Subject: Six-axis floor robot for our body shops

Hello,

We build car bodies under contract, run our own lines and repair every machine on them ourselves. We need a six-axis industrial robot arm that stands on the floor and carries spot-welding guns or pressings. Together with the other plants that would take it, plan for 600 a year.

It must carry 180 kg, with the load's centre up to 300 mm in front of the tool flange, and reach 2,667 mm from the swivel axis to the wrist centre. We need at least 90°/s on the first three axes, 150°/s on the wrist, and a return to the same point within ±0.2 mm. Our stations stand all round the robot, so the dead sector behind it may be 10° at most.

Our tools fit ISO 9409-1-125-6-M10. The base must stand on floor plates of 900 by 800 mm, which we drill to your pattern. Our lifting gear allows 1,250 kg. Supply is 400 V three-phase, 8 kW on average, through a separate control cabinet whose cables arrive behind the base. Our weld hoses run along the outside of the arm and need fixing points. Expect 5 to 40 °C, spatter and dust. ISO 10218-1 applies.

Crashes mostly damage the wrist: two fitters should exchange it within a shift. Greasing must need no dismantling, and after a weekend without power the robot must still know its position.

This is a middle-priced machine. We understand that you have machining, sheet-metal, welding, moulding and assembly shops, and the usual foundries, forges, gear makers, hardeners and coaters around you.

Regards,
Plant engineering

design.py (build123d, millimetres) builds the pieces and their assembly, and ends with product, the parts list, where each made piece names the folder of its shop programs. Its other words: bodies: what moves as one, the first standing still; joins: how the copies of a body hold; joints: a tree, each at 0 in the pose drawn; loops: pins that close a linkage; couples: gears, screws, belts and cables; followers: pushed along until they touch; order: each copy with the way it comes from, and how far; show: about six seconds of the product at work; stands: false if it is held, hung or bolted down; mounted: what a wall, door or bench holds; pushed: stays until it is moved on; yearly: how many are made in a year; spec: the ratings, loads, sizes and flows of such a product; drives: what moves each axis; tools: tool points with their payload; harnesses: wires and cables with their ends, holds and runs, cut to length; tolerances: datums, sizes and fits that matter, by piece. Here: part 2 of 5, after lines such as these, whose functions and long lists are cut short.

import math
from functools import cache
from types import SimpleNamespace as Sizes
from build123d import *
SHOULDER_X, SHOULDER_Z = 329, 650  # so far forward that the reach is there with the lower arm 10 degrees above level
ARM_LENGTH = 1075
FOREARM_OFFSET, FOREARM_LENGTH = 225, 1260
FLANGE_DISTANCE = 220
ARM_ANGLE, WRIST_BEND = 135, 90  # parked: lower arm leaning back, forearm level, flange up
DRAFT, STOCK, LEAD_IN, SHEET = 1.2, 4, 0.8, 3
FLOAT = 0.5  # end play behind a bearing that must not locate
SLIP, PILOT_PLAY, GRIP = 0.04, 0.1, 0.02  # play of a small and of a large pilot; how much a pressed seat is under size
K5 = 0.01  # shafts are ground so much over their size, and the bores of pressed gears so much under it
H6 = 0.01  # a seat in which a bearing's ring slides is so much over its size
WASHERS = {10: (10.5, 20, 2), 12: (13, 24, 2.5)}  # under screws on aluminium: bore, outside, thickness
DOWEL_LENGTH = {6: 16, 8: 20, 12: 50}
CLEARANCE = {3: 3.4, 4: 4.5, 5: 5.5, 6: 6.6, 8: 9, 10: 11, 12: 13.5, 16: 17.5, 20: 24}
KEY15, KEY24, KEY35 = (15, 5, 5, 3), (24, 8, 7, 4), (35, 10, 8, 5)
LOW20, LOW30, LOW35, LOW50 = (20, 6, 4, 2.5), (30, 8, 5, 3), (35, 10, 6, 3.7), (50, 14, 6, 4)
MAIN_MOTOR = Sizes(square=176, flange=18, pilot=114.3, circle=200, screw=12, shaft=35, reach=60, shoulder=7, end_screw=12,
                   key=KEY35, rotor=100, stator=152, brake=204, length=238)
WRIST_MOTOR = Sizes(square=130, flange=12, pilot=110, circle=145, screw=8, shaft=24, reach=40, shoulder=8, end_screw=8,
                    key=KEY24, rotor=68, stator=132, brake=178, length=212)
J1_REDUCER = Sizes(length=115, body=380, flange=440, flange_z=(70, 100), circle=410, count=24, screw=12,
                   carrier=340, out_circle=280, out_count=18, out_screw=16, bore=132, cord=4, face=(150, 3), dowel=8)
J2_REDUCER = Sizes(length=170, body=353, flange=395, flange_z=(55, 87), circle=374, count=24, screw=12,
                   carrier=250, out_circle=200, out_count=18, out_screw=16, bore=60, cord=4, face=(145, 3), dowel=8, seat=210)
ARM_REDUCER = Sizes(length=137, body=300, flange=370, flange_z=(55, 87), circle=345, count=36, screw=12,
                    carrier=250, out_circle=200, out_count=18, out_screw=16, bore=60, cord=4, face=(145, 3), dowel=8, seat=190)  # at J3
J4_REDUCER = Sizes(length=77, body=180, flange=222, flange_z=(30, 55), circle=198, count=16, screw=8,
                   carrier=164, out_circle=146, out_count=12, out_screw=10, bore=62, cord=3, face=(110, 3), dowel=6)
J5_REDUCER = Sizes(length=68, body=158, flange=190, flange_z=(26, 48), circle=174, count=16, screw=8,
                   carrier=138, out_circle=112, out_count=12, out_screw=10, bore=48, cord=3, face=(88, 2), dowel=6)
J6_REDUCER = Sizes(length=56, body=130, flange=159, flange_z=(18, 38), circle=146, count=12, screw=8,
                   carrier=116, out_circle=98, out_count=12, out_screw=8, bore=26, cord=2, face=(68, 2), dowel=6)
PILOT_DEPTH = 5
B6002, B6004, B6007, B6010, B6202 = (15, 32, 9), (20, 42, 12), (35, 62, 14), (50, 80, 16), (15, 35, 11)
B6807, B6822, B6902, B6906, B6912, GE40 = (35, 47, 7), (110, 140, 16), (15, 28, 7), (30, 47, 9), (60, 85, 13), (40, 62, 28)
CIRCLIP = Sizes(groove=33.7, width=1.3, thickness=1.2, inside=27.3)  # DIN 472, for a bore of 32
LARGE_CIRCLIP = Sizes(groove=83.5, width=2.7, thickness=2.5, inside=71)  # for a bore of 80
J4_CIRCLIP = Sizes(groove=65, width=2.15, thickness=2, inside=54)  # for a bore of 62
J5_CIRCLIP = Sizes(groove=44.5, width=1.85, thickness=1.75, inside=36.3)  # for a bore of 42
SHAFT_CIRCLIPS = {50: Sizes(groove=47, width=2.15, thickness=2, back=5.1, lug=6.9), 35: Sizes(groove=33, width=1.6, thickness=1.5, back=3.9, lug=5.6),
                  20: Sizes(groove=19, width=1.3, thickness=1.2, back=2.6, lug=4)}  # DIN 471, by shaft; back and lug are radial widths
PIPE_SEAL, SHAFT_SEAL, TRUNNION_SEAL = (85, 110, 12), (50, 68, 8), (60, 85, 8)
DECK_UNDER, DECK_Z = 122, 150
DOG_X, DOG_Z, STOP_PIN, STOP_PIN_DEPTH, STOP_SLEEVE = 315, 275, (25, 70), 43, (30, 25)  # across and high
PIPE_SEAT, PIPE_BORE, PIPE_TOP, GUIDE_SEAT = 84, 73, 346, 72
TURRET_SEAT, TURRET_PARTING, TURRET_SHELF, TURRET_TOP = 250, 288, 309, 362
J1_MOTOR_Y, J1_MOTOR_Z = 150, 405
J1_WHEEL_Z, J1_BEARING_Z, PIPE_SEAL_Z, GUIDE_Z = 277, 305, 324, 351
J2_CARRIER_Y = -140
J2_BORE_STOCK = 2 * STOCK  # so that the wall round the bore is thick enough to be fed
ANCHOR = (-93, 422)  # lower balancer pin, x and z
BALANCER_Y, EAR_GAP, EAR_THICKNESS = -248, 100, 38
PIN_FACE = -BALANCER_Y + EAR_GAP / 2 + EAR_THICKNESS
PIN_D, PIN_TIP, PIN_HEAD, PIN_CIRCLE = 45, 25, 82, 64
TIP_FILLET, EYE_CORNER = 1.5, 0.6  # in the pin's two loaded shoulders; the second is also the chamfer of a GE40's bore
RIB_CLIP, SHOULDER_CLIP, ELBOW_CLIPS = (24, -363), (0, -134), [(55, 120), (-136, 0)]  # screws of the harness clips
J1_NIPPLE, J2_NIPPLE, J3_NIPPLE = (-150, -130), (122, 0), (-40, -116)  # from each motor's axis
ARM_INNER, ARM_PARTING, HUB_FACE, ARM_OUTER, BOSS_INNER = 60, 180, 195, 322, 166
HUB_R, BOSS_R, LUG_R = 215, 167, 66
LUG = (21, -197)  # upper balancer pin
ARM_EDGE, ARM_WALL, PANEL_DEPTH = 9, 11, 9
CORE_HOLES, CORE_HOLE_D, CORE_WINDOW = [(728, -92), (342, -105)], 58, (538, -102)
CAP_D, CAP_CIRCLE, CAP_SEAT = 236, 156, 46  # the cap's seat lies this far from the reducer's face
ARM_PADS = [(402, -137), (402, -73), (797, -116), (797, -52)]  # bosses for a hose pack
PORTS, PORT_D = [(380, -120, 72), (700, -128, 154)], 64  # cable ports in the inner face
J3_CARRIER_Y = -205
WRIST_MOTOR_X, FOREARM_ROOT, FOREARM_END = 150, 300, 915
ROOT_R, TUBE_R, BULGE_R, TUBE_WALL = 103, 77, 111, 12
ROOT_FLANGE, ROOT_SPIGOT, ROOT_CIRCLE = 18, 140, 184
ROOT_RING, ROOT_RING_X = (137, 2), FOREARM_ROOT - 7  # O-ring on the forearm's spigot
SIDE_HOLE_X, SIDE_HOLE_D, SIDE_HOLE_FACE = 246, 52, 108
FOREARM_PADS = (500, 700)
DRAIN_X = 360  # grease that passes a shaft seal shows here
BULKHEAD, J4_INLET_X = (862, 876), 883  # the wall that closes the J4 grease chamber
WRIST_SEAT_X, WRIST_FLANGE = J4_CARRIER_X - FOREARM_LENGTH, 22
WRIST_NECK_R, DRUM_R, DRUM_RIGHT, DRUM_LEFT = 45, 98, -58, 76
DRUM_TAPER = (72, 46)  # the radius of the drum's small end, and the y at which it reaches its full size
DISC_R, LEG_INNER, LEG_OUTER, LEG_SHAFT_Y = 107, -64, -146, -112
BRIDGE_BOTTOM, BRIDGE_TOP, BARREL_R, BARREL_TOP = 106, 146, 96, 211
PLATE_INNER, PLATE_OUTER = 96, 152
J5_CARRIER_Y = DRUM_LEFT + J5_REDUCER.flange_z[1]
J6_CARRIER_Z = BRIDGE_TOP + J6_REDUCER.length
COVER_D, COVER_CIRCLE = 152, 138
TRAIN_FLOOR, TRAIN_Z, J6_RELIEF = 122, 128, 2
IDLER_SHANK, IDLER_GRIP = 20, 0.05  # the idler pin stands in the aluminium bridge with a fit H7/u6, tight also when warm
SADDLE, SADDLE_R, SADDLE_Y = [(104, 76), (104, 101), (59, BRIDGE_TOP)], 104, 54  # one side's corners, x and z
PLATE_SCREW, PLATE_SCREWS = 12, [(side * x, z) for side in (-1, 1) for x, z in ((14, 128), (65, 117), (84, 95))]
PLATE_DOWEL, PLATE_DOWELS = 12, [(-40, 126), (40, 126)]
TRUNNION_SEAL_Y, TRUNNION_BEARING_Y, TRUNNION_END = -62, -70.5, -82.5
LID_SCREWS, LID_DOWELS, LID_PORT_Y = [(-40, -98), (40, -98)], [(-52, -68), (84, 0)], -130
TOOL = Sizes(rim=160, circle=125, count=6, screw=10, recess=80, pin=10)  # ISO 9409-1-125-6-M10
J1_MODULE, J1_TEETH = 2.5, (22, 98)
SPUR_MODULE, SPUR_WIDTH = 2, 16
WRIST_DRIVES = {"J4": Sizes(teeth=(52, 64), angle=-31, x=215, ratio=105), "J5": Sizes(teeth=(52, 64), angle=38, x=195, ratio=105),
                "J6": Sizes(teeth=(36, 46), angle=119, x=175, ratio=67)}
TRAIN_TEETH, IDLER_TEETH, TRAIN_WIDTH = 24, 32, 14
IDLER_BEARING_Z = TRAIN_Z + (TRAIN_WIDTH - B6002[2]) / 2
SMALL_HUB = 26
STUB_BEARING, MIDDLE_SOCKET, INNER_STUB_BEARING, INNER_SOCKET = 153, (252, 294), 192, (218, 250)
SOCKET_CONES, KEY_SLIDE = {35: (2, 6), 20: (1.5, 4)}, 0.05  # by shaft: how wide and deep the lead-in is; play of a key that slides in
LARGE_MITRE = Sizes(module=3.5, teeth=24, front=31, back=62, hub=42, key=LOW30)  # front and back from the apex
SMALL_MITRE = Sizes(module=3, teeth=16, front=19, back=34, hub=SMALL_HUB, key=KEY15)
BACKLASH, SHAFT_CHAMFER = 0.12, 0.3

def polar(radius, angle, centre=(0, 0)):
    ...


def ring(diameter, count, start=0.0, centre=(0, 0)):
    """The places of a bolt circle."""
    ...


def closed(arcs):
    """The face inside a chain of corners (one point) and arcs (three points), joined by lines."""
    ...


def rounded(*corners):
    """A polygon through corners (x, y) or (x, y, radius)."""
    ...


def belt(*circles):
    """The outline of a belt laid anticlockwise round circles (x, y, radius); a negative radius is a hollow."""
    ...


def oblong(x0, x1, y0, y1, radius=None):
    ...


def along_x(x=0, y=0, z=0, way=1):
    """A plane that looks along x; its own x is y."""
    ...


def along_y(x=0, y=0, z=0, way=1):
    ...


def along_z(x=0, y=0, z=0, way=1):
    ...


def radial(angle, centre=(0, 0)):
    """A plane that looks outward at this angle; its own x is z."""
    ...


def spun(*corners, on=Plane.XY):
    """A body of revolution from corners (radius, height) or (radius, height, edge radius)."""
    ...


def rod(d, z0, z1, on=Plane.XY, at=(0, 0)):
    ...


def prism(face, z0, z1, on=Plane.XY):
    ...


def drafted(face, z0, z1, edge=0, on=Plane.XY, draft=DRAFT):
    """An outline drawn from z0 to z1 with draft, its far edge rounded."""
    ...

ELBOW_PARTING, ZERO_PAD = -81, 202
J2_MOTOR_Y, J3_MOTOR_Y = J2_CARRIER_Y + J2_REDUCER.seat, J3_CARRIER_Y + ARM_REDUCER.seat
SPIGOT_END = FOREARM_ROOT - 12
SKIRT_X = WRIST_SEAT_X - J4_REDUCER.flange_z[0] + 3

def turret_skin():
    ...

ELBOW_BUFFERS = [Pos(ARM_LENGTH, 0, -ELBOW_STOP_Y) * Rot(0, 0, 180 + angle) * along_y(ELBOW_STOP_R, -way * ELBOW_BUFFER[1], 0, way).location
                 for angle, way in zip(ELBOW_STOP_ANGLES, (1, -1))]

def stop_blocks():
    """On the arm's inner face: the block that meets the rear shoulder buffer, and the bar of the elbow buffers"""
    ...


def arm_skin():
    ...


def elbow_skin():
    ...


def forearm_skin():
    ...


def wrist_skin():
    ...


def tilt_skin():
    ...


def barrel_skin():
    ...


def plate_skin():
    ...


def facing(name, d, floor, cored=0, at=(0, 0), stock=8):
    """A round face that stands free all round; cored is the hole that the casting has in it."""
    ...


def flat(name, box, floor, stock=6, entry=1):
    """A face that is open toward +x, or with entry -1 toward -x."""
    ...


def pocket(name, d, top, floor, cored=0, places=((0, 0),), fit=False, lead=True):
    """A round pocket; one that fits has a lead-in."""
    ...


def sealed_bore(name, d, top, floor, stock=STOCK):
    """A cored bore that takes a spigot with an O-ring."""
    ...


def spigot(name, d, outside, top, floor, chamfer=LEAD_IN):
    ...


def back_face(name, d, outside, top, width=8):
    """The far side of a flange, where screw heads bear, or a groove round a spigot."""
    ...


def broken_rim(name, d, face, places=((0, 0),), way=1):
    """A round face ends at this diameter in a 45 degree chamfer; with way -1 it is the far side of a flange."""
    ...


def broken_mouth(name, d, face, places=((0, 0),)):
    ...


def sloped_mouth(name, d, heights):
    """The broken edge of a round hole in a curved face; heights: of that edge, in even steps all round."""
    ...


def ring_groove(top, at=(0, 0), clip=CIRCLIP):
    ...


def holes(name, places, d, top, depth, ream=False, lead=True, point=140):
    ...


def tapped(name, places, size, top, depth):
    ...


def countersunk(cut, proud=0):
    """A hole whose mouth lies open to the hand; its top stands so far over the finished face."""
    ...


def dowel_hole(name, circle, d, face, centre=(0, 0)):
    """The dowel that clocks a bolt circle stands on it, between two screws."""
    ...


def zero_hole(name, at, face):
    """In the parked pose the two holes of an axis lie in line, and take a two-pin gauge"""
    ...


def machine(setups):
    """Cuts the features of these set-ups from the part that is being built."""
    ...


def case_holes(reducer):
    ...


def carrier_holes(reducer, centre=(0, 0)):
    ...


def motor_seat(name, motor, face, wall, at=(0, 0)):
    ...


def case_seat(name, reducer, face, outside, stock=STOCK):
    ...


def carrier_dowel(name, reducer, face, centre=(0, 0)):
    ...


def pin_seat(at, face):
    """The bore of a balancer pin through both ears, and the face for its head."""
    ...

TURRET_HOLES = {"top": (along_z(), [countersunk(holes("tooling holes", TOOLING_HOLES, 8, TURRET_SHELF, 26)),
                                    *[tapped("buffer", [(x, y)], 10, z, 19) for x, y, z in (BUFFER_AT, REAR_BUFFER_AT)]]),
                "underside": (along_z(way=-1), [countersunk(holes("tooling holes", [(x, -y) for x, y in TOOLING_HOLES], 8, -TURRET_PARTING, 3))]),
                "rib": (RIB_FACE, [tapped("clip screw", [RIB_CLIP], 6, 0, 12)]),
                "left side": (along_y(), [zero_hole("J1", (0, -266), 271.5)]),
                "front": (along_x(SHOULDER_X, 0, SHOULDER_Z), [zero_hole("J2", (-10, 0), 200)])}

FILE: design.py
TURRET_CUTS = {
    "right side": (along_y(SHOULDER_X, 0, SHOULDER_Z, -1), [
        *case_seat("J2", J2_REDUCER, -J2_CARRIER_Y - J2_REDUCER.flange_z[1], 410, J2_BORE_STOCK),
        *pin_seat((ANCHOR[0] - SHOULDER_X, ANCHOR[1] - SHOULDER_Z), PIN_HEAD + 3)]),
    "left side": (along_y(SHOULDER_X, 0, SHOULDER_Z), [
        facing("J2 motor face", 340, J2_MOTOR_Y, MAIN_MOTOR.pilot - 2 * STOCK),
        *motor_seat("J2", MAIN_MOTOR, J2_MOTOR_Y, 10),
        tapped("J2 grease inlet", [J2_NIPPLE], 10, J2_MOTOR_Y, 34),
        tapped("clip screw", [SHOULDER_CLIP], 6, J2_MOTOR_Y, 12)]),
    "underside": (along_z(way=-1), [
        *case_seat("J1", J1_REDUCER, -TURRET_SEAT, 552),
        broken_rim("skirt", 541, -TURRET_SEAT),
        pocket("stop sleeve seat", STOP_SLEEVE[0] + 4, 3 - DOG_Z, -DOG_Z, places=[(DOG_X, 0)]),
        holes("stop pin", [(DOG_X, 0)], STOP_PIN[0] - GRIP, -DOG_Z, STOP_PIN_DEPTH + 1, ream=True),
        facing("bearing boss", 180, -J1_BEARING_Z - 4, PIPE_BORE - 7, stock=5),
        pocket("wheel bearing seat", B6822[1] + 2 * H6, -J1_BEARING_Z - 4, -J1_BEARING_Z - B6822[2] - FLOAT, PIPE_BORE - 7, fit=True),
        pocket("bearing relief", 130, -J1_BEARING_Z - B6822[2], -PIPE_SEAL_Z, PIPE_BORE - 7),
        pocket("pipe seal seat", PIPE_SEAL[1], -PIPE_SEAL_Z, -PIPE_SEAL_Z - PIPE_SEAL[2], PIPE_BORE - 7, fit=True),
        pocket("pipe room", PIPE_SEAL[0] + 5, -PIPE_SEAL_Z - PIPE_SEAL[2], -GUIDE_Z, PIPE_BORE - 7),
        pocket("harness guide seat", GUIDE_SEAT, -GUIDE_Z, -TURRET_TOP - 1, PIPE_BORE - 7, fit=True)]),
    "top": (along_z(0, J1_MOTOR_Y), [
        flat("J1 motor face", (-98, 92.5, -92.5, 98), J1_MOTOR_Z, entry=-1),
        *motor_seat("J1", MAIN_MOTOR, J1_MOTOR_Z, 10),
        pocket("nipple seat", 22, TURRET_TOP + 1, TURRET_TOP - 2, places=[J1_NIPPLE]),
        tapped("J1 grease inlet", [J1_NIPPLE], 10, TURRET_TOP - 2, 26)])}


def reducer_room(reducer, on, stock=STOCK, haunch=0):
    """The grease chamber of an arm reducer, open to both sides; z is the reducer's. Its floor is thicker where the motor's screws go in."""
    bore, pilot, seat = reducer.body / 2 - stock, MAIN_MOTOR.pilot / 2 - STOCK, reducer.seat
    corner = [(bore, seat - 18 - haunch, 8), (bore - haunch, seat - 18, 8)] if haunch else [(bore, seat - 18, 20)]
    return spun((0, 70), (bore, 70), *corner, (120, seat - 18, 4), (113, seat - 30, 4), (pilot, seat - 30, 4),
                (pilot, seat + 12), (0, seat + 12), on=on)


@cache
def turret_room():
    """The J1 gear chamber, with the ways up for cables and pinion."""
    bore, way = J1_REDUCER.body / 2 - STOCK, (PIPE_BORE - 7) / 2
    with BuildPart() as room:
        add(spun((0, TURRET_SEAT - 40), (bore, TURRET_SEAT - 40), (bore, 288, 4), (212, 296, 8), (212, 320, 8), (180, 324, 8), (170, 344, 8),
                 (86, 344, 8), (84, J1_BEARING_Z + 1), (way, J1_BEARING_Z + 1), (way, TURRET_TOP + 30), (0, TURRET_TOP + 30)))
        add(prism(oblong(bore + 1, 230, -130, 130), 280, 330), mode=Mode.SUBTRACT)  # the wall stays full under the column
        add(spun((0, 318), (33, 318), (MAIN_MOTOR.pilot / 2 - STOCK, 345), (MAIN_MOTOR.pilot / 2 - STOCK, J1_MOTOR_Z + 35), (0, J1_MOTOR_Z + 35),
                 on=along_z(0, J1_MOTOR_Y)))
    return room.part.solid()


def turret_groove():
    return spun((224, TURRET_SEAT - 10), (258, TURRET_SEAT - 10), (255, TURRET_PARTING - 1, 10), (227, TURRET_PARTING - 1, 10))


def shoulder_rooms():
    """The J2 grease chamber, and a pocket in the column's left side"""
    hollow = rounded((139, 368, 12), (289, 368, 12), (379, 450, 10), (253, 452, 150), (143, 552, 10))
    return [reducer_room(J2_REDUCER, along_y(SHOULDER_X, J2_CARRIER_Y, SHOULDER_Z), J2_BORE_STOCK, haunch=16), drafted(hollow, -130, 20, 5, Plane.XZ)]


def make_turret():
    with BuildPart() as turret:
        add(turret_skin())
        add([turret_room(), turret_groove(), *shoulder_rooms()], mode=Mode.SUBTRACT)
        machine(TURRET_HOLES)
        machine(TURRET_CUTS)
    return turret.part


# ---------------------------------------------------------------- lower arm

HUBS = [("J2", (0, 0), -J2_CARRIER_Y), ("J3", (ARM_LENGTH, 0), -J3_CARRIER_Y)]


def port_screws(x=0, y=0):
    return [(x + side, y - 42) for side in (-13, 13)]


OUTLETS = [(at[0], y, face + 26) for _, at, face in HUBS for y in (-36, 36)]  # grease outlets under the hub caps
ARM_HOLES = {"outer side": (along_z(), [tapped("grease outlets", [(x, y)], 8, z, 18) for x, y, z in OUTLETS]
                            + [countersunk(tapped("hose pack holes", ARM_PADS, 8, ARM_OUTER, 12))]),
             "shoulder rim": (radial(-ARM_ANGLE), [zero_hole("J2", (80, 0), HUB_R - 2)]),
             "elbow rim": (radial(180 - ARM_ANGLE, (ARM_LENGTH, 0)), [zero_hole("J3", (186, 0), BOSS_R)]),
             **{f"elbow buffer {k}": (Plane(frame), [tapped("buffer", [(0, 0)], 10, 1, 20)]) for k, frame in enumerate(ELBOW_BUFFERS, 1)}}
ARM_CUTS = {
    "inner side": (along_z(way=-1), [
        *[cut for name, at, face in HUBS for cut in (
            facing(f"{name} pilot rim", 284, PILOT_DEPTH - face, 130, at, stock=5),
            pocket(f"{name} carrier pilot", ARM_REDUCER.carrier, PILOT_DEPTH - face, -face, 130, [at], fit=True),
            holes(f"{name} carrier screws", carrier_holes(ARM_REDUCER, at), CLEARANCE[16], -face, CAP_SEAT + 6),
            carrier_dowel(name, ARM_REDUCER, -face, at))],
        *[cut for x, y, face in PORTS for cut in (
            facing("cable port", 116, -face, PORT_D, (x, -y), stock=5),
            tapped("port screws", port_screws(x, -y), 6, -face, 12),
            broken_rim("cable port", 107, -face, [(x, -y)]),
            broken_mouth("cable port", PORT_D, -face, [(x, -y)]))]]),
    "outer side": (along_z(), [
        *[cut for name, at, face in HUBS for cut in (
            facing(f"{name} cap seat", 246, face + CAP_SEAT, 130, at, stock=5),
            pocket(f"{name} screw heads", 26, face + CAP_SEAT, face + CAP_SEAT - 18, CLEARANCE[16], carrier_holes(ARM_REDUCER, at)),
            tapped(f"{name} cap screws", ring(CAP_CIRCLE, 3, 0, at), 6, face + CAP_SEAT, 12),
            broken_rim(f"{name} cap seat", CAP_D + 5, face + CAP_SEAT, [at]))],
        *pin_seat(LUG, PIN_HEAD + 20),
        broken_rim("balancer pin face", PIN_HEAD + 12, PIN_FACE, [LUG])])}


def hub_recesses():
    """For each hub, the hollow that its reducer stands in and the recess of its cap."""
    recesses = []
    for (name, at, face), mouth, skirt, recess, rim in zip(HUBS, (ARM_INNER, BOSS_INNER), (201, 155), (142, 153), (HUB_FACE, ARM_OUTER)):
        hub, land, seat = along_z(*at), face - PILOT_DEPTH - 3, face + CAP_SEAT + 3
        groove = [(skirt - 2, face - 6, 20), (176, face + 16, 20), (174, face + 38, 6), (159, face + 38, 6), (157, face + 4, 6)]
        groove = groove if name == "J2" else [(skirt - 3, face + 4, 5)]
        recesses += [spun((0, mouth - 2), (skirt, mouth - 2), *groove, (139, face + 4, 4), (137, land), (66, land), (62, face + 12, 6),
                          (0, face + 12), on=hub),
                     spun((0, face + 26), (63, face + 26, 6), (66, seat), (121, seat), (123, face + 28, 4), (recess - 3, face + 28, 6),
                          (recess, rim + 2), (0, rim + 2), on=hub)]
    return recesses


@cache
def arm_body():
    """The skin with the recesses of both hubs, the stops and the pads of the cable ports."""
    with BuildPart() as body:
        add(arm_skin())
        add(hub_recesses(), mode=Mode.SUBTRACT)
        add(stop_blocks())
        add(spun((0, 225), (17, 225), (14, 256, 6), (0, 256), on=along_z(*polar(146, -70, (ARM_LENGTH, 0)))))  # a boss in the elbow's recess
        for x, y, face in PORTS:
            add(spun((0, face - 3), (54, face - 3), (57, face + 42), (0, face + 42), on=along_z(x, y)))
    return body.part.solid()


@cache
def arm_prints():
    """The core's prints: three through the outer face, two through the cable ports."""
    window = Pos(*CORE_WINDOW) * Rot(0, 0, 2) * oblong(-48, 48, -35, 35, 14)
    return [*[rod(CORE_HOLE_D, 280, ARM_OUTER + 40, at=at) for at in CORE_HOLES], prism(window, 280, ARM_OUTER + 40),
            *[rod(PORT_D, face - 40, 220, at=(x, y)) for x, y, face in PORTS]]


@cache
def arm_room():
    wall = ARM_WALL + 2
    outline = belt((194, -196, 18), (480, 1768, 2000 - wall), (955, -158, 14), (ARM_LENGTH, 0, -BOSS_R), (885, 20, 14),
                   (776, 224, -200 - wall), (600, 1520, -1500 - wall), (264, 22, 16))
    edge_on = rounded((0, ARM_INNER + ARM_WALL), (268, ARM_INNER + ARM_WALL, 410), (638, BOSS_INNER + ARM_WALL, 910), (1100, BOSS_INNER + ARM_WALL),
                      (1100, 285), (900, ARM_OUTER - PANEL_DEPTH - ARM_WALL), (0, ARM_OUTER - PANEL_DEPTH - ARM_WALL))
    with BuildPart() as room:
        extrude(outline, ARM_OUTER, dir=(0, 0, 1))
        extrude(Plane.XZ * edge_on, 400, both=True, mode=Mode.INTERSECT)
        flanks = [f for f in room.faces() if abs(f.normal_at().Z) < 0.1]
        fillet([e for f in room.faces() if f not in flanks for e in f.edges() if any(e in flank.edges() for flank in flanks)], 6)
        add([rod(108, 0, face + 20, at=(x, y)) for x, y, face in PORTS], mode=Mode.SUBTRACT)
        add(arm_prints())
    return room.part.solid()


def arm_slot():
    """The gap between the ears of the balancer lug."""
    return prism(rounded((-110, -330), (160, -330), (160, -135, 30), (120, -100), (-110, -100)), -BALANCER_Y - EAR_GAP / 2, -BALANCER_Y + EAR_GAP / 2)


def make_lower_arm():
    with BuildPart() as arm:
        add(arm_body())
        add([arm_room(), arm_slot()], mode=Mode.SUBTRACT)
        machine(ARM_HOLES)
        machine(ARM_CUTS)
    return arm.part


# ---------------------------------------------------------------- elbow housing and forearm

MOTOR_CENTRES = {name: polar(SPUR_MODULE * sum(drive.teeth) / 2, drive.angle) for name, drive in WRIST_DRIVES.items()}
MOTOR_BORES = {"J4": 28, "J5": 28, "J6": 23}  # where a large pinion goes in, the bore runs out into the wide part of the chamber
CASE_NIPPLE_X, WEB_HOLES = 266, [(130, 190), (212, 76)]

ELBOW_HOLES = {"right side": (along_y(way=-1), [countersunk(holes("web holes", WEB_HOLES, 8.4, 112, 70))]),
               "top": (along_z(), [tapped("gear case grease inlet", [(CASE_NIPPLE_X, 0)], 10, FOREARM_OFFSET + ROOT_R, 34)]),
               "rear": (along_x(way=-1), [zero_hole("J3", (-95, 0), ZERO_PAD)]),
               "underside": (along_z(way=-1), [tapped("gear case grease outlet", [(CASE_NIPPLE_X, 0)], 8, ROOT_R - FOREARM_OFFSET, 34)])}
ELBOW_CUTS = {
    "right side": (along_y(way=-1), [
        *case_seat("J3", ARM_REDUCER, -J3_CARRIER_Y - ARM_REDUCER.flange_z[1], 388),
        broken_rim("J3 reducer face", ARM_REDUCER.flange + 7, -J3_CARRIER_Y - ARM_REDUCER.flange_z[1]),
        pocket("inspection hole", SIDE_HOLE_D, SIDE_HOLE_FACE, SIDE_HOLE_FACE - 16, places=[(SIDE_HOLE_X, FOREARM_OFFSET)], fit=True),
        pocket("inspection way", 44, SIDE_HOLE_FACE - 16, 56, places=[(SIDE_HOLE_X, FOREARM_OFFSET)])]),
    "left side": (along_y(), [
        facing("J3 motor face", 320, J3_MOTOR_Y, MAIN_MOTOR.pilot - 2 * STOCK),
        *motor_seat("J3", MAIN_MOTOR, J3_MOTOR_Y, 10),
        tapped("J3 grease inlet", [J3_NIPPLE], 10, J3_MOTOR_Y, 34),
        tapped("clip screws", ELBOW_CLIPS, 6, J3_MOTOR_Y, 12)]),
    "front": (along_x(0, 0, FOREARM_OFFSET), [
        facing("forearm face", 2 * ROOT_R + 8, FOREARM_ROOT, ROOT_SPIGOT - 2 * STOCK),
        sealed_bore("forearm pilot", ROOT_SPIGOT, FOREARM_ROOT, FOREARM_ROOT - 30),
        tapped("forearm screws", ring(ROOT_CIRCLE, 16, 11.25), 10, FOREARM_ROOT, 23),
        dowel_hole("forearm", ROOT_CIRCLE, 6, FOREARM_ROOT),
        broken_rim("forearm face", 2 * ROOT_R - 2, FOREARM_ROOT)]),
    "rear": (along_x(0, 0, FOREARM_OFFSET, -1), [
        flat("upper motor face", (-120, 180, -152, -5), -WRIST_MOTOR_X),
        flat("lower motor face", (18, 180, -30, 140), -WRIST_MOTOR_X),
        *[cut for name, (y, z) in MOTOR_CENTRES.items() for cut in motor_seat(name, WRIST_MOTOR, -WRIST_MOTOR_X, MOTOR_BORES[name], (y, -z))]])}


@cache
def gear_room():
    """The chamber of the three wrist gear pairs"""
    rear, mouth, pilot = WRIST_MOTOR_X + 22, ROOT_SPIGOT / 2 - STOCK, WRIST_MOTOR.pilot / 2 - STOCK
    with BuildPart() as room:
        add(spun((0, rear), (73, rear, 5), (73, FOREARM_ROOT - 28), (mouth, FOREARM_ROOT - 22), (mouth, FOREARM_ROOT + 50), (0, FOREARM_ROOT + 50),
                 on=along_x(0, 0, FOREARM_OFFSET)))
        for name, (y, z) in MOTOR_CENTRES.items():
            end = WRIST_DRIVES[name].x + SPUR_WIDTH + 4
            side = [(pilot, rear + 2), (42, end, 4), (16, end + 12, 4), (0, end + 12)]
            side = side if name == "J6" else [(pilot, rear - 1), (58, rear + 3), (58, end, 4), (0, end)]
            add(spun((0, WRIST_MOTOR_X - 40), (pilot, WRIST_MOTOR_X - 40), *side, on=along_x(0, y, FOREARM_OFFSET + z)))
    return room.part.solid()


@cache
def elbow_casting():
    with BuildPart() as casting:
        add(elbow_skin())
        add([reducer_room(ARM_REDUCER, along_y(0, J3_CARRIER_Y)), gear_room()], mode=Mode.SUBTRACT)
    return casting.part.solid()


def make_elbow_housing():
    with BuildPart() as housing:
        add(elbow_casting())
        machine(ELBOW_HOLES)
        machine(ELBOW_CUTS)
    return housing.part


SHAFT_BEARING_X = SPIGOT_END + 8
SHAFT_SEAL_X = SHAFT_BEARING_X + B6010[2] + SHAFT_CIRCLIPS[B6010[0]].thickness + 2
SHAFT_WAY = SHAFT_SEAL[1] - 2 * STOCK
SEAL_TRACKS = (SHAFT_SEAL_X - 10, BULKHEAD[1] + 10)  # the outer shaft is hardened from the one to the other

FOREARM_CUTS = {
    "elbow end": (along_z(way=-1), [
        facing("spigot end", ROOT_SPIGOT + 16, -SPIGOT_END, SHAFT_WAY),
        spigot("spigot", ROOT_SPIGOT - PILOT_PLAY, 2 * ROOT_R + 6, -SPIGOT_END, -FOREARM_ROOT),
        pocket("shaft bearing seat", B6010[1] + H6, -SPIGOT_END, -SHAFT_BEARING_X - B6010[2], SHAFT_WAY, fit=True),
        pocket("shaft seal seat", SHAFT_SEAL[1], -SHAFT_BEARING_X - B6010[2], -SHAFT_SEAL_X - SHAFT_SEAL[2], SHAFT_WAY, fit=True),
        ring_groove(LARGE_CIRCLIP.width - SHAFT_BEARING_X, clip=LARGE_CIRCLIP),
        back_face("O-ring groove", ROOT_RING[0], ROOT_SPIGOT + 2, 0.7 * ROOT_RING[1] - ROOT_RING_X, 1.4 * ROOT_RING[1]),
        back_face("screw face", ROOT_CIRCLE - 23, 2 * ROOT_R + 6, -FOREARM_ROOT - ROOT_FLANGE),
        broken_rim("joint face", 2 * ROOT_R - 2, -FOREARM_ROOT),
        broken_rim("screw face", 2 * ROOT_R - 2, -FOREARM_ROOT - ROOT_FLANGE, way=-1),
        holes("forearm screws", ring(ROOT_CIRCLE, 16, 11.25), CLEARANCE[10], -FOREARM_ROOT, ROOT_FLANGE + 2),
        holes("root dowel", ring(ROOT_CIRCLE, 1), 6 + PILOT_PLAY, -FOREARM_ROOT, ROOT_FLANGE + 2, ream=True)]),
    "wrist end": (along_z(), [
        *case_seat("J4", J4_REDUCER, FOREARM_END, 2 * BULGE_R + 8),
        broken_rim("J4 reducer face", 2 * BULGE_R - 2, FOREARM_END),
        pocket("J4 seal seat", SHAFT_SEAL[1], BULKHEAD[1], BULKHEAD[1] - SHAFT_SEAL[2], SHAFT_WAY, fit=True)])}
FOREARM_HOLES = {"top": (along_y(), [countersunk(tapped("hose pack holes", [(0, -z) for z in FOREARM_PADS], 8, TUBE_R + 6, 10)),
                                     zero_hole("J4", (0, -903), BULGE_R)]),
                 "underside": (along_y(way=-1), [countersunk(holes("tell-tale drain", [(0, DRAIN_X)], 5, TUBE_R, TUBE_WALL + 2))]),
                 "left side": (along_x(), [tapped("J4 grease inlet", [(0, J4_INLET_X)], 8, BULGE_R, 28)])}


def forearm_room():
    """The dry hollow between the two shaft seals, and the J4 grease chamber ahead of it."""
    inside, mouth, way, (rear, front) = TUBE_R - TUBE_WALL, J4_REDUCER.body / 2 - STOCK, SHAFT_WAY / 2, BULKHEAD
    return spun((0, SPIGOT_END - 70), (way, SPIGOT_END - 70), (way, 328, 3), (inside, 328, 16), (inside, 818, 90), (mouth - 1, rear, 8), (way, rear, 3),
                (way, front), (mouth, front, 2), (mouth, FOREARM_END + 80), (0, FOREARM_END + 80))


def make_forearm():
    with BuildPart() as forearm:
        add(forearm_skin())
        add(forearm_room(), mode=Mode.SUBTRACT)
        machine(FOREARM_CUTS)
        machine(FOREARM_HOLES)
    return forearm.part


# ---------------------------------------------------------------- wrist castings

NECK_BEARING_X = -LARGE_MITRE.back - B6906[2]
NOSE_CAP_X, NOSE_D, SKIRT_BORE = 68, 62, 213
NOSE_EDGE = [math.sqrt((DRUM_TAPER[0] + (y - DRUM_RIGHT) * (DRUM_R - DRUM_TAPER[0]) / (DRUM_TAPER[1] - DRUM_RIGHT)) ** 2 - z ** 2) for y, z in ring(NOSE_D, 48)]
CROSS_BEARINGS = (SMALL_MITRE.back, -LEG_SHAFT_Y - SMALL_MITRE.back - B6002[2])
LEG_BEARING_Z = (SMALL_MITRE.back, TRAIN_FLOOR - 5 - B6002[2])
# Circlips take the thrust of the small mitre gears: where their grooves begin
CROSS_GROOVES, LEG_GROOVE = (CROSS_BEARINGS[0] + B6002[2], CROSS_BEARINGS[1] - CIRCLIP.width), LEG_BEARING_Z[1] + B6002[2] + 0.1
NECK_PORT, DRUM_PORT, FLANGE_HOLES = (-236, 60), 86, [(-94, 0), (94, 0)]  # the neck's port is x and its radius

# Grease goes through each reducer: at J4 from the forearm to the neck, at J5 from the side plate to the drum,
# at J6 from the lid to the tool flange and to the leg's rim
WRIST_HOLES = {"left side": (along_y(), [tapped("J4 grease outlet", [(NECK_PORT[0], 0)], 8, NECK_PORT[1] + 1, 16)]),
               "top": (along_z(), [zero_hole("J4", (WRIST_SEAT_X + 10, 0), BULGE_R + 2)]),
               "underside": (along_z(way=-1), [tapped("J5 grease outlet", [(0, 0)], 8, DRUM_PORT + 2, 23), zero_hole("J5", (0, -64), DRUM_R)]),
               "front": (along_x(), [countersunk(holes("tooling holes", FLANGE_HOLES, 8, WRIST_SEAT_X + WRIST_FLANGE + 4, 38), 4)])}
WRIST_CUTS = {
    "rear": (along_x(way=-1), [
        facing("skirt", 2 * BULGE_R + 12, -SKIRT_X, 204),
        pocket("screw room", SKIRT_BORE, -SKIRT_X, PILOT_DEPTH - WRIST_SEAT_X, 96),
        broken_rim("skirt", 2 * BULGE_R + 2, -SKIRT_X),
        broken_mouth("screw room", SKIRT_BORE, -SKIRT_X),
        pocket("J4 carrier pilot", J4_REDUCER.carrier, PILOT_DEPTH - WRIST_SEAT_X, -WRIST_SEAT_X, 96, fit=True),
        back_face("screw face", 128, 2 * BULGE_R + 10, -WRIST_SEAT_X - WRIST_FLANGE),
        holes("J4 carrier screws", carrier_holes(J4_REDUCER), CLEARANCE[10], -WRIST_SEAT_X, WRIST_FLANGE + 2),
        carrier_dowel("J4", J4_REDUCER, -WRIST_SEAT_X),
        pocket("stub bearing seat", B6807[1] + H6, STUB_BEARING + B6807[2] + 3, STUB_BEARING, 39, fit=True, lead=False),
        pocket("stub way", 43, STUB_BEARING, STUB_BEARING - 14, 39)]),
    "left side": (along_y(), [*case_seat("J5", J5_REDUCER, DRUM_LEFT, 2 * DRUM_R + 8), broken_rim("J5 reducer face", 2 * DRUM_R - 2, DRUM_LEFT)]),
    "right side": (along_y(way=-1), [
        facing("trunnion end", 78, -TRUNNION_END),
        spigot("trunnion", B6912[0] - GRIP, 78, -TRUNNION_END, -TRUNNION_SEAL_Y - 1.5, 1.5),
        pocket("cross shaft bore", B6002[1] + H6, -TRUNNION_END, SMALL_MITRE.back - 1, fit=True),
        *[ring_groove(z + CIRCLIP.width) for z in CROSS_GROOVES]]),
    "front": (along_x(), [
        pocket("nose spot face", NOSE_D, 96, NOSE_CAP_X + 7),
        sloped_mouth("nose spot face", NOSE_D, NOSE_EDGE),
        pocket("nose cap seat", SIDE_HOLE_D, NOSE_CAP_X + 7, NOSE_CAP_X, fit=True),
        pocket("nose way", 48, NOSE_CAP_X, 52),
        pocket("neck bearing seat", B6906[1] + H6, -LARGE_MITRE.back - 1, NECK_BEARING_X, 39, fit=True, lead=False)])}


@cache
def wrist_room():
    """The mitre gear chamber and the way of the shafts through the neck"""
    mouth = J5_REDUCER.body / 2 - STOCK
    with BuildPart() as room:
        add(spun((0, -SMALL_MITRE.back - 1), (22, -SMALL_MITRE.back - 1), (24, -48, 3), (60, -48, 6), (mouth, 30, 20), (mouth, DRUM_LEFT + 50),
                 (0, DRUM_LEFT + 50), on=along_y()))
        add(rod(B6002[1] - 2 * STOCK, TRUNNION_END - 5, 0, along_y()))
        add([rod(66, -90, -LARGE_MITRE.back - 1, along_x()), rod(68, 60, 90, along_x())], mode=Mode.SUBTRACT)
        add(spun((0, SKIRT_X - 50), (102, SKIRT_X - 50), (102, WRIST_SEAT_X - 9), (48, WRIST_SEAT_X - 9), (48, -210, 40), (33, -174, 12),
                 (33, -STUB_BEARING - B6807[2] - 3, 3), (19.5, -STUB_BEARING - B6807[2] - 3), (19.5, 10 - STUB_BEARING), (33, 20 - STUB_BEARING, 6),
                 (33, -100, 8), (19.5, -88), (19.5, -40), (0, -40), on=along_x()))
    return room.part.solid()


def make_wrist_body():
    with BuildPart() as body:
        add(wrist_skin())
        add(wrist_room(), mode=Mode.SUBTRACT)
        machine(WRIST_HOLES)
        machine(WRIST_CUTS)
    return body.part

# Eight of the J6 case screws go on into the tilting housing; four end in the J6 housing
J6_LONG = [p for p in case_holes(J6_REDUCER) if abs(p[0]) > 30]
J6_SHORT = [p for p in case_holes(J6_REDUCER) if abs(p[0]) < 30]

LEG_PORT = (-100, DISC_R - 1)
TILT_HOLES = {"underside": (along_z(way=-1), [tapped("J6 grease outlet", [(0, -LEG_PORT[0])], 8, LEG_PORT[1] + 1, 17)])}
TILT_CUTS = {
    "top": (along_z(), [
        flat("joint face", (-110, 110, -165, 112), BRIDGE_TOP),
        pocket("J6 reducer relief", J6_REDUCER.body + 1, BRIDGE_TOP, BRIDGE_TOP - J6_RELIEF),
        pocket("idler room", 74, BRIDGE_TOP, TRAIN_FLOOR, places=[(0, LEG_SHAFT_Y / 2)]),
        pocket("gear rooms", 57, BRIDGE_TOP, TRAIN_FLOOR, places=[(0, 0), (0, LEG_SHAFT_Y)]),
        pocket("leg shaft bore", B6002[1] + H6, TRAIN_FLOOR, SMALL_MITRE.back, places=[(0, LEG_SHAFT_Y)], fit=True),
        pocket("leg shaft way", 27.5, SMALL_MITRE.back, SMALL_MITRE.back - 6, places=[(0, LEG_SHAFT_Y)]),
        ring_groove(LEG_GROOVE + CIRCLIP.width, (0, LEG_SHAFT_Y)),
        holes("idler pin hole", [(0, LEG_SHAFT_Y / 2)], IDLER_SHANK, TRAIN_FLOOR, 19, ream=True),
        tapped("J6 case screws", J6_LONG, 8, BRIDGE_TOP, 19),
        tapped("lid screws", LID_SCREWS, 6, BRIDGE_TOP, 12),
        holes("dowels", LID_DOWELS, 6, BRIDGE_TOP, 9, ream=True)]),
    "right side": (along_y(way=-1), [
        facing("cover face", 166, -LEG_OUTER),
        tapped("cover screws", ring(COVER_CIRCLE, 6), 5, -LEG_OUTER, 11)]),
    "left side": (along_y(), [
        flat("side plate face", (-118, 118, -BRIDGE_TOP - 15, 15 - SADDLE[0][1]), PLATE_INNER),
        tapped("side plate screws", [(x, -z) for x, z in PLATE_SCREWS], PLATE_SCREW, PLATE_INNER, 28),
        holes("side plate dowels", [(x, -z) for x, z in PLATE_DOWELS], PLATE_DOWEL, PLATE_INNER, DOWEL_LENGTH[PLATE_DOWEL] / 2 + 1, ream=True),
        pocket("seal spot face", 112, TRUNNION_SEAL_Y + 3, TRUNNION_SEAL_Y, 77),
        pocket("leg bearing seat", B6912[1] - 0.05, TRUNNION_SEAL_Y, TRUNNION_BEARING_Y - B6912[2], 77, fit=True)])}  # tight also when warm


@cache
def leg_room():
    """The chamber of the outer mitre pair"""
    with BuildPart() as room:
        add(spun((0, LEG_OUTER - 40), (61, LEG_OUTER - 40), (61, -128, 3), (94, -120, 10), (94, -82, 8), (58, -82, 6), (52, -88, 3), (0, -88), on=along_y()))
        add(prism(oblong(-25, 25, -137, -70, 8), SMALL_MITRE.back - 4, 120), mode=Mode.SUBTRACT)
        add(rod(77, -89, LEG_INNER + 40, along_y()))
    return room.part.solid()


def make_tilting_housing():
    with BuildPart() as housing:
        add(tilt_skin())
        add(leg_room(), mode=Mode.SUBTRACT)
        machine(TILT_HOLES)
        machine(TILT_CUTS)
    return housing.part


J6_SEAT = J6_CARRIER_Z - J6_REDUCER.flange_z[1]

BARREL_CUTS = {
    "underside": (along_z(way=-1), [
        flat("joint face", (-110, 110, -110, 165), -BRIDGE_TOP),
        holes("dowels", [(x, -y) for x, y in LID_DOWELS], 6 + PILOT_PLAY, -BRIDGE_TOP, 9, ream=True),
        tapped("J6 grease inlet", [(0, -LID_PORT_Y)], 8, -BRIDGE_TOP, 17),
        tapped("short case screws", J6_SHORT, 8, -BRIDGE_TOP, 24),
        holes("long case screws", J6_LONG, CLEARANCE[8], -BRIDGE_TOP, 22),
        holes("lid screws", [(x, -y) for x, y in LID_SCREWS], CLEARANCE[6], -BRIDGE_TOP, 16)]),
    "seat": (along_z(), [
        pocket("flange room", TOOL.rim + 4, BARREL_TOP + 1, J6_SEAT, J6_REDUCER.body - 2 * STOCK),
        holes("J6 case dowel", ring(J6_REDUCER.circle, 1), J6_REDUCER.dowel, J6_SEAT, 9, ream=True, lead=False)]),
    "bore": (along_z(), [
        sealed_bore("J6 reducer bore", J6_REDUCER.body, J6_SEAT, BRIDGE_TOP - 0.5),
        pocket("lid screw heads", 11, BRIDGE_TOP + 15, BRIDGE_TOP + 7, places=LID_SCREWS)])}

BARREL_HOLES = {"front": (along_x(), [zero_hole("J6", (0, 190), BARREL_R - 2)])}  # its mate is the tool flange's pin hole


def barrel_casting():
    bore = J6_REDUCER.body / 2 - STOCK
    return barrel_skin() - spun((0, BRIDGE_TOP - 5), (bore, BRIDGE_TOP - 5), (bore + 1, J6_SEAT + 3), (77, J6_SEAT + 3, 4),
                                (79, BARREL_TOP + 1), (0, BARREL_TOP + 1))


def make_j6_housing():
    with BuildPart() as housing:
        add(barrel_casting())
        machine(BARREL_CUTS)
        machine(BARREL_HOLES)
    return housing.part


PLATE_SEATS = (PLATE_OUTER - 11 - WASHERS[10][2], PLATE_INNER + 25 - WASHERS[PLATE_SCREW][2])  # of the washers
PLATE_CUTS = {
    "inner side": (along_y(way=-1), [
        flat("joint face", (-120, 120, -120, BRIDGE_TOP + 14), -PLATE_INNER),
        pocket("reducer room", J5_REDUCER.flange + 4, -PLATE_INNER, PILOT_DEPTH - J5_CARRIER_Y, 70),
        pocket("J5 carrier pilot", J5_REDUCER.carrier, PILOT_DEPTH - J5_CARRIER_Y, -J5_CARRIER_Y, 70, fit=True),
        carrier_dowel("J5", J5_REDUCER, -J5_CARRIER_Y),
        holes("dowels", PLATE_DOWELS, PLATE_DOWEL + SLIP, -PLATE_INNER, DOWEL_LENGTH[PLATE_DOWEL] / 2 + 1, ream=True),
        holes("bridge screws", PLATE_SCREWS, CLEARANCE[PLATE_SCREW], -PLATE_INNER, 26)]),
    "outer side": (along_y(), [
        pocket("carrier screw heads", 22, PLATE_OUTER + 1, PLATE_SEATS[0], places=carrier_holes(J5_REDUCER)),
        holes("J5 carrier screws", carrier_holes(J5_REDUCER), CLEARANCE[10], PLATE_SEATS[0], 16),
        pocket("bridge screw heads", 25, 133, PLATE_SEATS[1], places=[(x, -z) for x, z in PLATE_SCREWS])])}
PLATE_PORTS = [(0, -24), (0, 24)]
PLATE_HOLES = {"outer side": (along_y(), [tapped("J5 grease inlet and vent", PLATE_PORTS, 8, PLATE_OUTER, 15)]),
               "underside": (along_z(way=-1), [zero_hole("J5", (0, -122), DISC_R - 1)])}


def plate_room():
    floor = J5_CARRIER_Y - PILOT_DEPTH - 3
    return spun((0, PLATE_INNER - 25), (94.5, PLATE_INNER - 25), (93, floor, 4), (40, floor), (37, PLATE_OUTER - 12, 6), (0, PLATE_OUTER - 12), on=along_y())


def make_side_plate():
    with BuildPart() as plate:
        add(plate_skin())
        add(plate_room(), mode=Mode.SUBTRACT)
        machine(PLATE_CUTS)
        machine(PLATE_HOLES)
    return plate.part


# ---------------------------------------------------------------- turned pieces


def stepped(start, steps, way, edge):
    """The profile (radius, z) of steps (diameter, end), with every outer corner chamfered; way is -1 in a bore."""
    points, radii = [], [d / 2 for d, _ in steps]
    for k, (r, z0, z1) in enumerate(zip(radii, [start] + [z for _, z in steps], [z for _, z in steps])):
        first, last = (min(edge, way * (r - radii[j]) / 2) if 0 <= j < len(steps) else edge for j in (k - 1, k + 1))
        points += [(r - way * first, z0), (r, z0 + first)] if first > 0 else [(r, z0)]
        points += [(r, z1 - last), (r - way * last, z1)] if last > 0 else [(r, z1)]
    return points


def turned(start, outside, inside=(), edge=LEAD_IN, **more):
    return Sizes(start=start, end=outside[-1][1], steps=outside, bores=inside, outside=stepped(start, outside, 1, edge),
                 inside=stepped(start, inside, -1, edge), **more)


def section(piece):
    """Half the section of a turned piece."""
    return Plane.XZ * rounded(*piece.outside, *(piece.inside[::-1] or [(0, piece.end), (0, piece.start)]))


def plain_turned(piece, setups=None, fillets=()):
    """fillets: place and radius of each rounded shoulder."""
    with BuildPart() as part:
        revolve(section(piece), Axis.Z)
        for z, radius in fillets:
            fillet(part.edges().filter_by(GeomType.CIRCLE).filter_by_position(Axis.Z, z - 0.1, z + 0.1).sort_by(SortBy.RADIUS)[0], radius)
        machine(setups or {})
    return part.part


CABLE_PIPE = turned(DECK_UNDER - 3, [(PIPE_SEAT + 0.09, DECK_Z), (94, DECK_Z + 8), (PIPE_SEAL[0], PIPE_TOP)], [(PIPE_BORE, PIPE_TOP)])
CABLE_PIPE.outside[-2:] = [(PIPE_SEAL[0] / 2, PIPE_TOP - 7), (PIPE_SEAL[0] / 2 - 2.3, PIPE_TOP)]  # a cone opens the seal's lip
GUIDE_LENGTH = TURRET_TOP - GUIDE_Z + 3  # it keeps the harness off the cast edge, and the pipe under it keeps it in
HARNESS_GUIDE = turned(-3, [(84, 0), (GUIDE_SEAT + 0.09, GUIDE_LENGTH)], [(62, GUIDE_LENGTH)])
# The eye bearing's inner ring is pressed on against the pin's shoulder, so all sliding is on its liner
BALANCER_PIN = turned(-EAR_GAP - 2 * EAR_THICKNESS + 4, [(PIN_TIP - SLIP, 2 - EAR_GAP - EAR_THICKNESS), (GE40[0] + GRIP, GE40[2] / 2 - EAR_GAP / 2 - EAR_THICKNESS),
                                                          (PIN_D - SLIP / 2, 0), (PIN_HEAD, 10)])
PIN_FILLETS = [(z, radius) for (_, z), radius in zip(BALANCER_PIN.steps, (TIP_FILLET, EYE_CORNER))]
PIN_CUTS = {"head": (along_z(), [pocket("screw heads", 14, 10, 5, places=ring(PIN_CIRCLE, 4, 45)),
                                 holes("screws", ring(PIN_CIRCLE, 4, 45), CLEARANCE[8], 5, 6)])}
SPACER_LENGTH = (EAR_GAP - GE40[2]) / 2 - 1
PIN_SPACER = turned(0, [(47, SPACER_LENGTH)], [(GE40[0] - GRIP, SPACER_LENGTH)])  # pressed on with that ring, it locks it
IDLER_PIN = turned(BRIDGE_BOTTOM - TRAIN_FLOOR, [(IDLER_SHANK + IDLER_GRIP, 0), (26, 5), (20, IDLER_BEARING_Z - TRAIN_FLOOR),
                                                 (B6002[0] + K5, IDLER_BEARING_Z - TRAIN_FLOOR + B6002[2])])
SLEEVE_LENGTH = LEG_BEARING_Z[1] - LEG_BEARING_Z[0] - B6002[2]
BEARING_SLEEVE = turned(0, [(B6002[1] - 0.3, SLEEVE_LENGTH)], [(25, SLEEVE_LENGTH)])
FLANGE_THICKNESS = FLANGE_DISTANCE - J6_CARRIER_Z
TOOL_FLANGE = turned(-4, [(146, 6), (TOOL.rim, FLANGE_THICKNESS)], [(J6_REDUCER.carrier, 0), (10.3, FLANGE_THICKNESS - 8), (TOOL.recess, FLANGE_THICKNESS)])
# The rim's outlet lies midway between housing and tool; its way slants down under the recess to the carrier's bore, inside the O-ring
FLANGE_PORT = Plane((-TOOL.rim / 2, 0, (BARREL_TOP + FLANGE_DISTANCE) / 2 - J6_CARRIER_Z), x_dir=(0, 1, 0), z_dir=(-5, 0, 1))
FLANGE_CUTS = {"tool face": (along_z(z=FLANGE_THICKNESS), [
    pocket("carrier screw heads", 14, 0, -9, places=carrier_holes(J6_REDUCER)),
    holes("carrier screws", carrier_holes(J6_REDUCER), CLEARANCE[8], -9, 10),
    tapped("tool screws", ring(TOOL.circle, TOOL.count, 30), TOOL.screw, 0, 12),
    holes("tool pin", ring(TOOL.circle, 1), TOOL.pin, 0, 12, ream=True),
    holes("carrier dowel", ring(J6_REDUCER.out_circle, 1), J6_REDUCER.dowel, 0, FLANGE_THICKNESS + 2, ream=True),
    tapped("J6 grease outlet", [(0, 0)], 12, -8, 13.5)]),
    "rim": (FLANGE_PORT, [tapped("J6 rim outlet", [(0, 0)], 6, 1, 11), holes("J6 grease way", [(0, 0)], 4, -8, 64)])}


def make_cable_pipe():
    return plain_turned(CABLE_PIPE)


def make_balancer_pin():
    return plain_turned(BALANCER_PIN, PIN_CUTS, PIN_FILLETS)


def make_pin_spacer():
    return plain_turned(PIN_SPACER)


def make_idler_pin():
    return plain_turned(IDLER_PIN)


def make_harness_guide():
    return plain_turned(HARNESS_GUIDE)


def make_bearing_sleeve():
    return plain_turned(BEARING_SLEEVE)


def make_tool_flange():
    return plain_turned(TOOL_FLANGE, FLANGE_CUTS)


# ---------------------------------------------------------------- gears and shafts
# The wrist's input gears run at up to 20 m/s in a bath of semi-fluid grease, NLGI 00. After hardening, all spur flanks are ground to
# ISO 1328 grade 6, and the mitre gears are lapped and kept in pairs; a gear shop outside does both.


def half_gap(module, teeth, radius):
    """Half the angle of a gap between 20 degree involute teeth at this radius, in degrees."""
    pitch, pressure = module * teeth / 2, math.radians(20)
    roll = math.acos(min(pitch * math.cos(pressure) / radius, 1))
    return math.degrees((math.pi * module / 2 + BACKLASH) / (2 * pitch) + math.tan(roll) - roll - math.tan(pressure) + pressure)


def toothed(module, teeth):
    """The outline of a spur gear with a gap on +x; the tips stand a little past the blank."""
    pitch = module * teeth / 2
    root, tip = pitch - 1.25 * module, pitch + 1.1 * module
    foot = max(pitch * math.cos(math.radians(20)), root + 0.3 * module)
    arcs = []
    for k in range(teeth):
        middle = k * 360 / teeth
        down, up = ([Vector(*polar(r, middle + side * half_gap(module, teeth, r))) for r in (tip, pitch, foot)] for side in (-1, 1))
        near, far = ([Vector(*polar(root + rise * module, middle + side * math.degrees(across * module / root)))
                      for rise, across in ((0.1, 0.41), (0, 0.25))] for side in (-1, 1))  # root fillets
        arcs += [down, [down[-1], *near], [*far[::-1], up[-1]], up[::-1]]
    return closed(arcs)


def keyway_top(key):
    shaft, width, height, seat = key
    return shaft / 2 + height - seat + 0.3


def keyway(key, z0, z1):
    return prism(oblong(0, keyway_top(key), -key[1] / 2, key[1] / 2), z0, z1)


def sliding(key):
    return key[0], key[1] + KEY_SLIDE, *key[2:]


def spur(module, teeth, face, start, outside, inside, key=None, groove=None):
    """A gear blank whose step of diameter None carries the teeth, from face[0] to face[1]. key: (its size, from, to); groove: a circlip's, in the bore."""
    return turned(start, [(d or module * (teeth + 2), z) for d, z in outside], inside, module=module, teeth=teeth, face=face, key=key, groove=groove)


def wrist_pinion(drive):
    """z runs from the motor's face. A pinion that stands out past the shaft's end hides its screw in a recess."""
    z0, z1, start = drive.x - WRIST_MOTOR_X, drive.x - WRIST_MOTOR_X + SPUR_WIDTH, WRIST_MOTOR.shoulder
    bores = [(WRIST_MOTOR.shaft, PINION_SEAT)] + [(32, z1)] * (z1 > PINION_SEAT)
    return spur(SPUR_MODULE, drive.teeth[0], (z0, z1), start, [(42, z0), (None, z1)], bores, (WRIST_MOTOR.key, start, z1))


PINION_SEAT = WRIST_MOTOR.reach + 1
PINIONS = {name: wrist_pinion(drive) for name, drive in WRIST_DRIVES.items()}
J1_PINION = spur(J1_MODULE, J1_TEETH[0], (-131, -100), -131, [(None, -100), (46, -76), (56, -MAIN_MOTOR.shoulder)],
                 [(20, -118), (13.5, -66), (MAIN_MOTOR.shaft, -MAIN_MOTOR.shoulder)], (MAIN_MOTOR.key, -59, -MAIN_MOTOR.shoulder))
J1_WHEEL = spur(J1_MODULE, J1_TEETH[1], (0, 25), -6, [(100 - SLIP, 0), (None, 25), (119, 28), (B6822[0] + GRIP, 28 + B6822[2])], [(90, 28 + B6822[2])])
WHEEL_SCREWS = ring(156, 8)
WHEEL_CUTS = {"top": (along_z(z=25), [pocket("screw heads", 14, 0, -10, places=WHEEL_SCREWS)])}
WHEEL_HOLES = {"jig": (along_z(z=25), [holes("screws", WHEEL_SCREWS, CLEARANCE[8], -10, 16)])}
# The J4 wheel carries the middle shaft's bearing, and the J5 wheel the inner shaft's. Each ring of these and of the outer shaft's bearing
# lies between a shoulder or hub and a circlip, so the shafts stay in place whether the forearm points up or down
J4_SEAT, J5_SEAT = 40, 16
MIDDLE_BEARING_X, INNER_BEARING_X = WRIST_DRIVES["J4"].x + J4_SEAT - B6007[2], WRIST_DRIVES["J5"].x + J5_SEAT - B6004[2]
J4_HUB, J5_HUB, J6_HUB = (x - drive.x for x, drive in zip((SHAFT_BEARING_X, MIDDLE_BEARING_X, INNER_BEARING_X), WRIST_DRIVES.values()))
J4_WHEEL = spur(SPUR_MODULE, WRIST_DRIVES["J4"].teeth[1], (0, SPUR_WIDTH), 0, [(None, SPUR_WIDTH), (76, J4_HUB - 8), (60, J4_HUB)],
                [(B6007[1] - K5, J4_SEAT), (LOW50[0] - K5, J4_HUB)], (LOW50, 0, J4_HUB), ring_groove(J4_SEAT - B6007[2], clip=J4_CIRCLIP))
J5_WHEEL = spur(SPUR_MODULE, WRIST_DRIVES["J5"].teeth[1], (0, SPUR_WIDTH), 0, [(None, SPUR_WIDTH), (52, J5_HUB - 4), (46, J5_HUB)],
                [(B6004[1] - K5, J5_SEAT), (LOW35[0] - K5, J5_HUB)], (LOW35, 0, J5_HUB), ring_groove(J5_SEAT - B6004[2], clip=J5_CIRCLIP))
J6_WHEEL = spur(SPUR_MODULE, WRIST_DRIVES["J6"].teeth[1], (0, SPUR_WIDTH), 0, [(None, SPUR_WIDTH), (30, J6_HUB)],
                [(LOW20[0] - K5, J6_HUB)], (LOW20, 0, J6_HUB))
TRAIN_GEAR = spur(SPUR_MODULE, TRAIN_TEETH, (0, TRAIN_WIDTH), -4, [(SMALL_HUB, 0), (None, TRAIN_WIDTH)], [(15 - K5, TRAIN_WIDTH)], (KEY15, -4, TRAIN_WIDTH))
# A circlip keeps the idler on its bearing when the flange points down
IDLER = spur(SPUR_MODULE, IDLER_TEETH, (0, TRAIN_WIDTH), -2, [(42, 0), (None, TRAIN_WIDTH)],
             [(B6002[1] - K5, IDLER_BEARING_Z - TRAIN_Z + B6002[2]), (27, TRAIN_WIDTH)], groove=ring_groove(IDLER_BEARING_Z - TRAIN_Z))


def spur_gear(gear, setups=None):
    with BuildPart() as part:
        revolve(section(gear), Axis.Z)
        gaps = Face(Wire.make_circle(gear.module * (gear.teeth / 2 + 3)), [toothed(gear.module, gear.teeth).outer_wire()])
        add(prism(gaps, *gear.face), mode=Mode.SUBTRACT)
        if gear.key:
            add(keyway(*gear.key), mode=Mode.SUBTRACT)
        if gear.groove:
            add(rod(gear.groove.d, gear.groove.floor, gear.groove.top), mode=Mode.SUBTRACT)
        machine(setups or {})
    return part.part


def make_j1_pinion():
    return spur_gear(J1_PINION)


def make_j1_wheel():
    return spur_gear(J1_WHEEL, WHEEL_CUTS | WHEEL_HOLES)


def make_j4_pinion():
    return spur_gear(PINIONS["J4"])


def make_j5_pinion():
    return spur_gear(PINIONS["J5"])


def make_j6_pinion():
    return spur_gear(PINIONS["J6"])


def make_j4_wheel():
    return spur_gear(J4_WHEEL)


def make_j5_wheel():
    return spur_gear(J5_WHEEL)


def make_j6_wheel():
    return spur_gear(J6_WHEEL)


def make_train_gear():
    return spur_gear(TRAIN_GEAR)


def make_idler_gear():
    return spur_gear(IDLER)


def on_cone(mitre, across, height, share=1.0):
    """A point of a tooth gap's section at the heel, drawn toward the apex to this share of its distance."""
    pitch, lift = mitre.module * mitre.teeth / 2, height * math.sqrt(0.5)
    return Vector(pitch + lift, across, pitch - lift) * share


def mitre_flank(mitre):
    """Root, foot, pitch point and tip of one flank at the heel, as (across, height over the pitch cone)."""
    teeth = mitre.teeth * math.sqrt(2)
    pitch = mitre.module * teeth / 2
    points = [polar(r, half_gap(mitre.module, teeth, r)) for r in (pitch * 0.95, pitch, pitch + 1.2 * mitre.module)]
    return [(points[0][1] - 0.035 * mitre.module, -1.2 * mitre.module), *[(y, x - pitch) for x, y in points]]
